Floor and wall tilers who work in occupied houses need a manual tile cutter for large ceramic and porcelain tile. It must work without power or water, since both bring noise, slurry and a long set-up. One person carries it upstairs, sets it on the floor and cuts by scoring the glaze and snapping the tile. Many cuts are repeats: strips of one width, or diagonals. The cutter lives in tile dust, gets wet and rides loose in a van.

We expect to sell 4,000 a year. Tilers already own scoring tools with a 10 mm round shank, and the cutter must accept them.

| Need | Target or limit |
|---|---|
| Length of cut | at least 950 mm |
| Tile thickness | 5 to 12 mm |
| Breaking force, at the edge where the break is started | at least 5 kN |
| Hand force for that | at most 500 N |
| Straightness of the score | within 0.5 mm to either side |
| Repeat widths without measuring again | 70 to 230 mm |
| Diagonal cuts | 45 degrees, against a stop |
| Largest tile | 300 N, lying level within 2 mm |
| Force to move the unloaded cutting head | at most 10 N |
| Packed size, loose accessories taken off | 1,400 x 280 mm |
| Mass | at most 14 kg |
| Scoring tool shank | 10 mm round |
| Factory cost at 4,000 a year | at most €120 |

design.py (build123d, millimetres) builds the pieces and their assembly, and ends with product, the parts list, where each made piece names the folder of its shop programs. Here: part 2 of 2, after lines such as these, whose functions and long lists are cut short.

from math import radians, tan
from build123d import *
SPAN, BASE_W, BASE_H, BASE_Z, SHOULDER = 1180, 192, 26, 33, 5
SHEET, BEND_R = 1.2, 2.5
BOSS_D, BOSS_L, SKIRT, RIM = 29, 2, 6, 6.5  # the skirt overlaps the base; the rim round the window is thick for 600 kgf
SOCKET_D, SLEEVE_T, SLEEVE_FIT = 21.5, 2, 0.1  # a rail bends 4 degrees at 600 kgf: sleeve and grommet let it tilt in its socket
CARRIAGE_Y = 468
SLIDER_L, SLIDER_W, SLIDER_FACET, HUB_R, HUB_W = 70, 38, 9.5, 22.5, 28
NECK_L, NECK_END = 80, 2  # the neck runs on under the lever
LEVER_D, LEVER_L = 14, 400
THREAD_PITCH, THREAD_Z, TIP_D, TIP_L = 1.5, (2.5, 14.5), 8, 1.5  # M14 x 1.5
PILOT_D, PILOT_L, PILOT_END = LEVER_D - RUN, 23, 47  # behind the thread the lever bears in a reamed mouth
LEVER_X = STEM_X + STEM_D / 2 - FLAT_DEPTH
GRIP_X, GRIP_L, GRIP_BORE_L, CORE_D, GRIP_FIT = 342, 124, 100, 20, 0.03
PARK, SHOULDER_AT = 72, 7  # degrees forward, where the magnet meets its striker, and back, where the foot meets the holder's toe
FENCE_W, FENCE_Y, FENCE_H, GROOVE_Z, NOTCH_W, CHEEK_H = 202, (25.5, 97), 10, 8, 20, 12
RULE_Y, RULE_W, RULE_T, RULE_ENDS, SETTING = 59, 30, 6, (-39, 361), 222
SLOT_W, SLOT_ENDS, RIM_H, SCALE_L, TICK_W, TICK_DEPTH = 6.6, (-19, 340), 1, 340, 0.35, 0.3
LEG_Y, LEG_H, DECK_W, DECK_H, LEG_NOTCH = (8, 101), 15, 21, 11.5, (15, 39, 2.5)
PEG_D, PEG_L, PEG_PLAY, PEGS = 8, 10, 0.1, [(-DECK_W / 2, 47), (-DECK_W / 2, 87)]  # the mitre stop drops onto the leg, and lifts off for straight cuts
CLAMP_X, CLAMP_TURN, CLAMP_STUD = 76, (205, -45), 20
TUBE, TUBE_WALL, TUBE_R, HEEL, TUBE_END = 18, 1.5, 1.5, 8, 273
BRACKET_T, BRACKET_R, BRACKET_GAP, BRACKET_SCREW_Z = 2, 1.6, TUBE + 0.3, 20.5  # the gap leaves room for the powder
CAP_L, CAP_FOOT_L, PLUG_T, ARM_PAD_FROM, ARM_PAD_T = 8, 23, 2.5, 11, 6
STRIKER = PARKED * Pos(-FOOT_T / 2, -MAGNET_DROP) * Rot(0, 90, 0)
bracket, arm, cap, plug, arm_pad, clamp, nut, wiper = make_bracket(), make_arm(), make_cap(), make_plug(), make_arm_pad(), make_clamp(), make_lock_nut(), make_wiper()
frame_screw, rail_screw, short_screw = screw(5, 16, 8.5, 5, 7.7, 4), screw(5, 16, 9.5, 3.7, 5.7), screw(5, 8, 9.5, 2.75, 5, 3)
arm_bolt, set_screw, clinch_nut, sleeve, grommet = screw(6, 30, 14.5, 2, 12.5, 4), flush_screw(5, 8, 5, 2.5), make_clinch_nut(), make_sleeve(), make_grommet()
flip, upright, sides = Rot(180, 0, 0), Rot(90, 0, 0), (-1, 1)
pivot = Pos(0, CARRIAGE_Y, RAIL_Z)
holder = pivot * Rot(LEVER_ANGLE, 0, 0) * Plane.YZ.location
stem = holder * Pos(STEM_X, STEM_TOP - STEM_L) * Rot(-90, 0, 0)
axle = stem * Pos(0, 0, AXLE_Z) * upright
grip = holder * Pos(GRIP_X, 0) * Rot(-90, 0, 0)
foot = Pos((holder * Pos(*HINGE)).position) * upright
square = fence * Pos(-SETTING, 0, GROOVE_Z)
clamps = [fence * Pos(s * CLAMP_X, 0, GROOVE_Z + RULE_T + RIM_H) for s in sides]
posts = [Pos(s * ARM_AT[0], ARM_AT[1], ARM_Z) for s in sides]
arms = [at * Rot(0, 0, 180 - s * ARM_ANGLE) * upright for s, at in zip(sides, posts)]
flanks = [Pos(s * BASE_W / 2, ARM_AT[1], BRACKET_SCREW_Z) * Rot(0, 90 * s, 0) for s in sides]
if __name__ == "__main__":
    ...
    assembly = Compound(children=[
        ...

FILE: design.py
        *[at * Rot(0, 0, 90 - 90 * s) * bracket for s, at in zip(sides, posts)],  # Bracket
        *[at * Pos(0, 0, BRACKET_T) * short_screw for at in flanks],  # Bracket screw
        *[at * Pos(0, 0, -SHEET) * flip * clinch_nut for at in flanks],  # Clinch nut
        *[at * arm for at in arms],  # Arm
        *[at * Pos(0, 0, TUBE_END) * cap for at in arms],  # Arm cap
        *[at * Pos(0, 0, -HEEL) * flip * plug for at in arms],  # Heel plug
        *[at * Pos(0, TUBE / 2, (ARM_PAD_FROM + TUBE_END + CAP_L) / 2) * Rot(-90, 0, 0) * arm_pad for at in arms],  # Arm pad
        *[at * Pos(0, 0, BRACKET_GAP / 2 + BRACKET_T) * arm_bolt for at in posts],  # Arm bolt
        *[at * Pos(0, 0, -BRACKET_GAP / 2 - BRACKET_T) * flip * nut for at in posts],  # Lock nut
    ])

    def made(name, material, finish, **more):
        return {name: {"folder": name.lower().replace(" ", "_"), "material": material, "finish": finish, **more}}

    def thread(d, pitch, start, end, male=False):
        return {"male": male, "d": d, "pitch": pitch, "from": start, "to": end}

    def copies(name, count=2):
        return [f"{name}-{k + 1}" for k in range(count)]

    def joint(name, kind, on, moves, at, axis, travel, **more):
        return {"name": name, "type": kind, "on": on, "moves": moves, "at": at.position, "axis": axis, **({"range": travel} if travel else {}), **more}

    def put(names, way=None, travel=30):
        return {"put": [names] if isinstance(names, str) else names, **({"from": way, "travel": travel} if way else {})}

    def z_of(place):
        return place.z_axis.direction

    RED, BLACK, ALU, STEEL = "#e0322a paint", "#2b2c2e paint", "aluminium A380", "mild steel S235"
    X, Y, Z = Vector(1, 0, 0), Vector(0, 1, 0), Vector(0, 0, 1)
    along, stem_up = grip.x_axis.direction, z_of(stem)
    stroke = [SKIRT + BOSS_L + SLEEVE_T + SLIDER_L / 2 - CARRIAGE_Y, 649.4]
    reach = [SETTING + CLAMP_X - SLOT_ENDS[1] - 0.3, SETTING - CLAMP_X - SLOT_ENDS[0] + 0.3]
    # Hinges in degrees and the stem in mm, from stop to stop
    lift, swing, fold, height = [-24.4, 42], [-PARK, SHOULDER_AT], [-32.9, 145.5], [-8, 8]
    product = {
        "name": "Manual twin-rail tile cutter",
        "yearly": 4000,
        "pieces": {
            **made("Base", "structural steel S355", RED),
            **made("Ridge", "structural steel S355", RED),
            **made("Stiffener", "structural steel S355", RED),
            **made("Stiffener flange", "structural steel S355", RED),
            **made("End plate", "structural steel S355", RED),
            **made("Bed pad", "foam", "black foam"),
            **made("End support", ALU, BLACK),
            **made("Sole", "rubber EPDM", "black rubber"),
            **made("Rail", "hardened shaft steel", "chrome"),
            **made("Rail sleeve", "TPU", "#2b2c2e plastic"),
            **made("Slider", "aluminium A356", RED),  # like the holder, it comes from the foundry in the T6 temper
            **made("Pivot pin", "alloy steel 42CrMo4", "blackened steel"),
            **made("Holder", "aluminium A356", BLACK, threads=[thread(LEVER_D, THREAD_PITCH, [NECK_L - PILOT_L, 0, 0], [LEVER_X, 0, 0])]),
            **made("Stem", "alloy steel 42CrMo4", "chrome"),
            **made("Lever", "alloy steel 42CrMo4", "chrome", threads=[thread(LEVER_D, THREAD_PITCH, [0, 0, THREAD_Z[0]], [0, 0, THREAD_Z[1]], True)]),
            **made("Grip core", "PP", "#2b2c2e plastic"),
            **made("Grip skin", "TPE", "#e0282a plastic"),
            **made("Breaker foot", "alloy steel 42CrMo4", RED),  # an investment casting, as in light alloy its open truss would break at 600 kgf
            **made("Breaker pad", "TPU", "black rubber"),
            **made("Fence", ALU, BLACK),
            **made("Square", ALU, BLACK),
            **made("Mitre stop", ALU, BLACK),
            **made("Bracket", STEEL, RED),
            **made("Arm", "aluminium 6063-T6", RED),
            **made("Arm cap", "TPU", "#2b2c2e plastic"),
            **made("Heel plug", "TPU", "#2b2c2e plastic"),
            **made("Arm pad", "foam", "black foam"),
            "Bush": {"bought": "sintered bronze bush 18 x 24 x 18", "material": "sintered bronze SINT-A50, oil-soaked", "finish": "bronze", "grams": 23.5},
            "Wiper": {"bought": "shaft wiper ring 18 x 24 x 3, NBR lip in a steel case", "material": "rubber NBR", "finish": "black rubber", "grams": 1.8},
            "Grommet": {"bought": "rubber grommet for an 8 mm hole, 8 x 5, 1.5 mm panel", "material": "rubber", "finish": "black rubber", "grams": 0.5, "flexible": True},
            "Shim": {"bought": "shim ring 25 x 35 x 0.5, steel, DIN 988", "material": "steel strip, cold rolled", "finish": "steel", "grams": 1.8},
            "Scoring wheel": {"bought": "carbide scoring wheel 8 x 2 x 2, ground edge", "material": "tungsten carbide", "finish": "steel", "grams": 1.1},
            "Axle": {"bought": "hardened dowel pin 2 m6 x 6, steel, ISO 8734", "material": "hardened steel, 60 HRC", "finish": "ground steel", "grams": 0.15},
            "Clamp lever": {"bought": "adjustable clamping lever M6 x 20, flat handle 45 mm", "material": "zinc die casting, steel stud", "finish": BLACK, "grams": 38,
                            "threads": [thread(6, 1, [0, 0, 0], [0, 0, -CLAMP_STUD], True)]},
            "Hinge pin": {"bought": "slotted spring pin ISO 8752 6 x 30, heavy duty, 26.04 kN", "material": "spring steel", "finish": "oiled spring steel", "grams": 3.9},
            "Magnet": {"bought": "MAGNET 6x3"},
            "Frame screw": {"bought": "ISO4762 M5x16", "finish": "zinc steel"},  # frame, rail, set, striker and bracket screws are set with thread lock
            "Rail screw": {"bought": "ISO7045 M5x16"},  # run in half a turn past touching its grommet
            "Fence screw": {"bought": "ISO7380 M5x8", "finish": "zinc steel"},
            "Striker screw": {"bought": "ISO10642 M4x8", "finish": "blackened steel"},
            "Set screw": {"bought": "ISO4026 M5x8", "finish": "blackened steel"},
            "Bracket screw": {"bought": "ISO7380 M5x8", "finish": "zinc steel"},
            "Clinch nut": {"bought": "CLINCH M5"},
            "Arm bolt": {"bought": "furniture connector bolt M6 x 30, 4 mm hex socket, zinc steel", "material": "zinc steel", "finish": "zinc steel", "grams": 7.2,  # its low head stays under the tile
                         "threads": [thread(6, 1, [0, 0, -30], [0, 0, -2], True)]},
            "Lock nut": {"bought": "ISO7040 M6"},
            "Clamp washer": {"bought": "ISO7089 M6", "finish": "blackened steel"},
        },
        "bodies": {
            "frame": ["Base-1"],
            "carriage": ["Pivot pin-1", *copies("Slider"), *copies("Bush", 4), *copies("Wiper", 4), *copies("Shim"), *copies("Set screw")],
            "holder": ["Holder-1", "Striker screw-1"],
            "lever": ["Lever-1", "Grip core-1", "Grip skin-1"],
            "stem": ["Stem-1", "Axle-1"],
            "wheel": ["Scoring wheel-1"],
            "foot": ["Breaker foot-1", "Hinge pin-1", "Magnet-1", *copies("Breaker pad")],
            "square": ["Square-1"],
            "mitre stop": ["Mitre stop-1"],
            **{f"clamp {k}": [f"Clamp lever-{k}"] for k in (1, 2)},
            **{f"arm {k}": [f"{name}-{k}" for name in ("Arm", "Arm cap", "Heel plug", "Arm pad")] for k in (1, 2)},
        },
        "joins": [
            *[[name, "Base-1", "weld"] for name in ("Ridge-1", "Stiffener-1", *copies("End plate"))],  # MIG, the ridge by its tabs from below; the welded bed is straightened to 0.3 mm along the ridge
            *[[name, "Stiffener-1", "weld"] for name in ("Stiffener flange-1", *copies("End plate"))],  # whole seams along 150 mm at each end, stitches between
            *[[name, "Base-1", "press"] for name in copies("Clinch nut")],
            *[[name, "Base-1", "glue"] for name in copies("Bed pad")],
            *[[f"Sole-{k + 1}", f"End support-{k // 2 + 1}", "glue"] for k in range(4)],
            *[[f"{name}-{k + 1}", f"Slider-{k // 2 + 1}", "press"] for name in ("Bush", "Wiper") for k in range(4)],  # bushes are drawn at their nominal size and sold r7
            *[[f"Rail sleeve-{k + 1}", f"End support-{k // 2 + 1}", "press"] for k in range(4)],
            ["Axle-1", "Stem-1", "press"],
            ["Grip core-1", "Lever-1", "press"],  # on a knurl
            ["Grip skin-1", "Grip core-1", "overmould"],
            ["Hinge pin-1", "Breaker foot-1", "press"],  # it grips the ears by its own spring
            *[[name, "Breaker foot-1", "glue"] for name in ("Magnet-1", *copies("Breaker pad"))],
            *[[f"{name}-{k}", f"Arm-{k}", how] for name, how in (("Arm cap", "press"), ("Heel plug", "press"), ("Arm pad", "glue")) for k in (1, 2)],
        ],
        "joints": [
            joint("slide", "slide", "frame", "carriage", pivot, Y, stroke, after={"foot": -PARK}, holds_by="hand"),
            joint("lift", "hinge", "carriage", "holder", pivot, X, lift, after={"foot": -45}, holds_by="hand"),
            joint("foot", "hinge", "holder", "foot", foot, X, swing, holds_by="hand"),  # it hangs by its weight; its magnet holds it parked until the lever is raised 26 degrees and the sliders trip it
            joint("twist", "screw", "holder", "lever", grip, along, [0, 28 * 360], pitch=THREAD_PITCH, comes_out=True),
            joint("height", "slide", "holder", "stem", stem, stem_up, height, after={"twist": 100}, holds_by=["Lever-1", "Stem-1"]),  # along its flat; a whole turn of the lever lets the stem right out
            joint("wheel", "hinge", "stem", "wheel", axle, X, None),
            *[joint(f"clamp {k + 1}", "screw", "frame", f"clamp {k + 1}", at, Z, [0, 12 * 360], pitch=1, comes_out=True) for k, at in enumerate(clamps)],
            joint("width", "slide", "frame", "square", square, X, reach, after={"clamp 1": 60, "clamp 2": 60}, holds_by=["Clamp washer-1", "Square-1"]),
            joint("mitre", "slide", "square", "mitre stop", square * Pos(*PEGS[0]), Z, [0, DECK_H + 1], loose=True),
            *[joint(f"arm {k + 1}", "hinge", "frame", f"arm {k + 1}", at, Z * -s, fold, holds_by=[f"Bracket-{k + 1}", f"Arm-{k + 1}"]) for k, (s, at) in enumerate(zip(sides, posts))],
        ],
        "stops": [
            {"joint": "slide", "at": stroke[0], "between": ["Slider-1", "Rail sleeve-1"]},
            {"joint": "slide", "at": stroke[1], "between": ["Holder-1", "End support-2"]},
            {"joint": "lift", "at": lift[0], "between": ["Scoring wheel-1", "Ridge-1"]},
            {"joint": "foot", "at": SHOULDER_AT, "between": ["Breaker foot-1", "Holder-1"]},
            {"joint": "foot", "at": -PARK, "between": ["Magnet-1", "Striker screw-1"]},
            {"joint": "width", "at": reach[0], "between": ["Square-1", "Clamp lever-2"]},
            {"joint": "width", "at": reach[1], "between": ["Square-1", "Clamp lever-1"]},
        ],

        "order": [
            put("Base-1"), put("Clinch nut-1", X), put("Clinch nut-2", -X), put("Ridge-1", Z),
            {"group": "keel", "steps": [put("Stiffener-1"), put("Stiffener flange-1", -Z)]},
            put("@keel", -Z), put("End plate-1", -Y), put("End plate-2", Y), put(copies("Bed pad"), Z),
            put("Fence-1", Z), put(copies("Fence screw"), -Z),
            *[step for k, s in ((1, -1), (2, 1)) for step in (put(f"Bracket-{k}", X * s), put(f"Bracket screw-{k}", X * s))],
            *[{"group": f"support {k}", "steps": [put(f"End support-{k}"), *[put(copies(name, 4)[2 * k - 2:2 * k], way) for name in ("Grommet", "Rail sleeve")]]} for k, way in ((1, Y), (2, -Y))],
            put("@support 2", Y), put(copies("Frame screw", 4)[2:], Y), put(copies("Rail"), -Y), put(copies("Rail screw", 4)[2:], Y),
            {"group": "foot", "steps": [put("Breaker foot-1"), put("Magnet-1", -Y), put(copies("Breaker pad"), -Z)]},
            *[{"group": f"slider {k}", "steps": [put(f"Slider-{k}"), *[put(f"{name}-{n}", Y * s) for name in ("Bush", "Wiper") for n, s in ((2 * k - 1, way), (2 * k, -way))]]} for k, way in ((1, 1), (2, -1))],
            {"group": "carriage", "steps": [put("Holder-1"), put("Striker screw-1", z_of(holder * STRIKER)), put("@foot", -Z, 40), put("Hinge pin-1", X, 40), put("Pivot pin-1", X, 70),
                                            put("Shim-1", -X, 35), put("Shim-2", X, 35), put("@slider 1", -X, 35), put("@slider 2", X, 35)]},
            {"put": ["@carriage"], "from": -Y, "travel": 600},
            put("@support 1", -Y), put(copies("Frame screw", 4)[:2], -Y), put(copies("Rail screw", 4)[:2], -Y), put(copies("Sole", 4), -Z),
            put(copies("Set screw"), -Z, 12),  # only now, when the rails have brought the sliders into line
            {"group": "tool", "steps": [put("Stem-1"), put("Scoring wheel-1", -stem_up), put("Axle-1", X)]},
            put("@tool", stem_up, 100),
            {"group": "grip", "steps": [put("Grip core-1"), put("Grip skin-1", along, GRIP_L)]},
            {"group": "lever", "steps": [put("Lever-1"), put("@grip", along, GRIP_L)]},
            put("@lever", along, 40),
            {"put": ["Square-1"], "path": [Z * 5, X * -300]}, put("Mitre stop-1", Z), put(copies("Clamp washer"), Z), put(copies("Clamp lever"), Z),
            *[step for k, (s, at) in enumerate(zip(sides, arms), 1) for step in (
                {"group": f"arm {k}", "steps": [put(f"Arm-{k}"), put(f"Arm cap-{k}", z_of(at)), put(f"Heel plug-{k}", -z_of(at)), put(f"Arm pad-{k}", Z)]},
                put(f"@arm {k}", z_of(at)), put(f"Arm bolt-{k}", Z, 40), put(f"Lock nut-{k}", -Z))],
        ],
        "spec": {"size": [1236, None, None], "grams": 11700,
                 "loads": [{"joint": "lift", "newtons": 460}, {"on": "Base-1", "newtons": 5900, "way": -Z, "at": [0, FENCE_Y[1], BASE_Z]}]},  # 600 kgf at the fence; it comes through the ridge, and the rails pull back
        "carries": [{"on": ["Base-1"], "newtons": 300}],  # the largest tile
        "show": [
            {"move": {"foot": -PARK}, "seconds": 0.6},
            {"move": {"slide": 560}, "seconds": 1},
            {"move": {"lift": -10}, "seconds": 0.4},
            {"move": {"slide": stroke[0] + 5, "wheel": 3600}, "seconds": 1.6},
            {"move": {"lift": 25, "slide": stroke[0] + 45}, "seconds": 0.6},
            {"move": {"lift": 35, "foot": -35}, "seconds": 0.3},
            {"move": {"lift": 12, "foot": -12}, "seconds": 0.6},
            {"move": {"arm 1": fold[0], "arm 2": fold[0]}, "seconds": 0.9},
        ],
    }
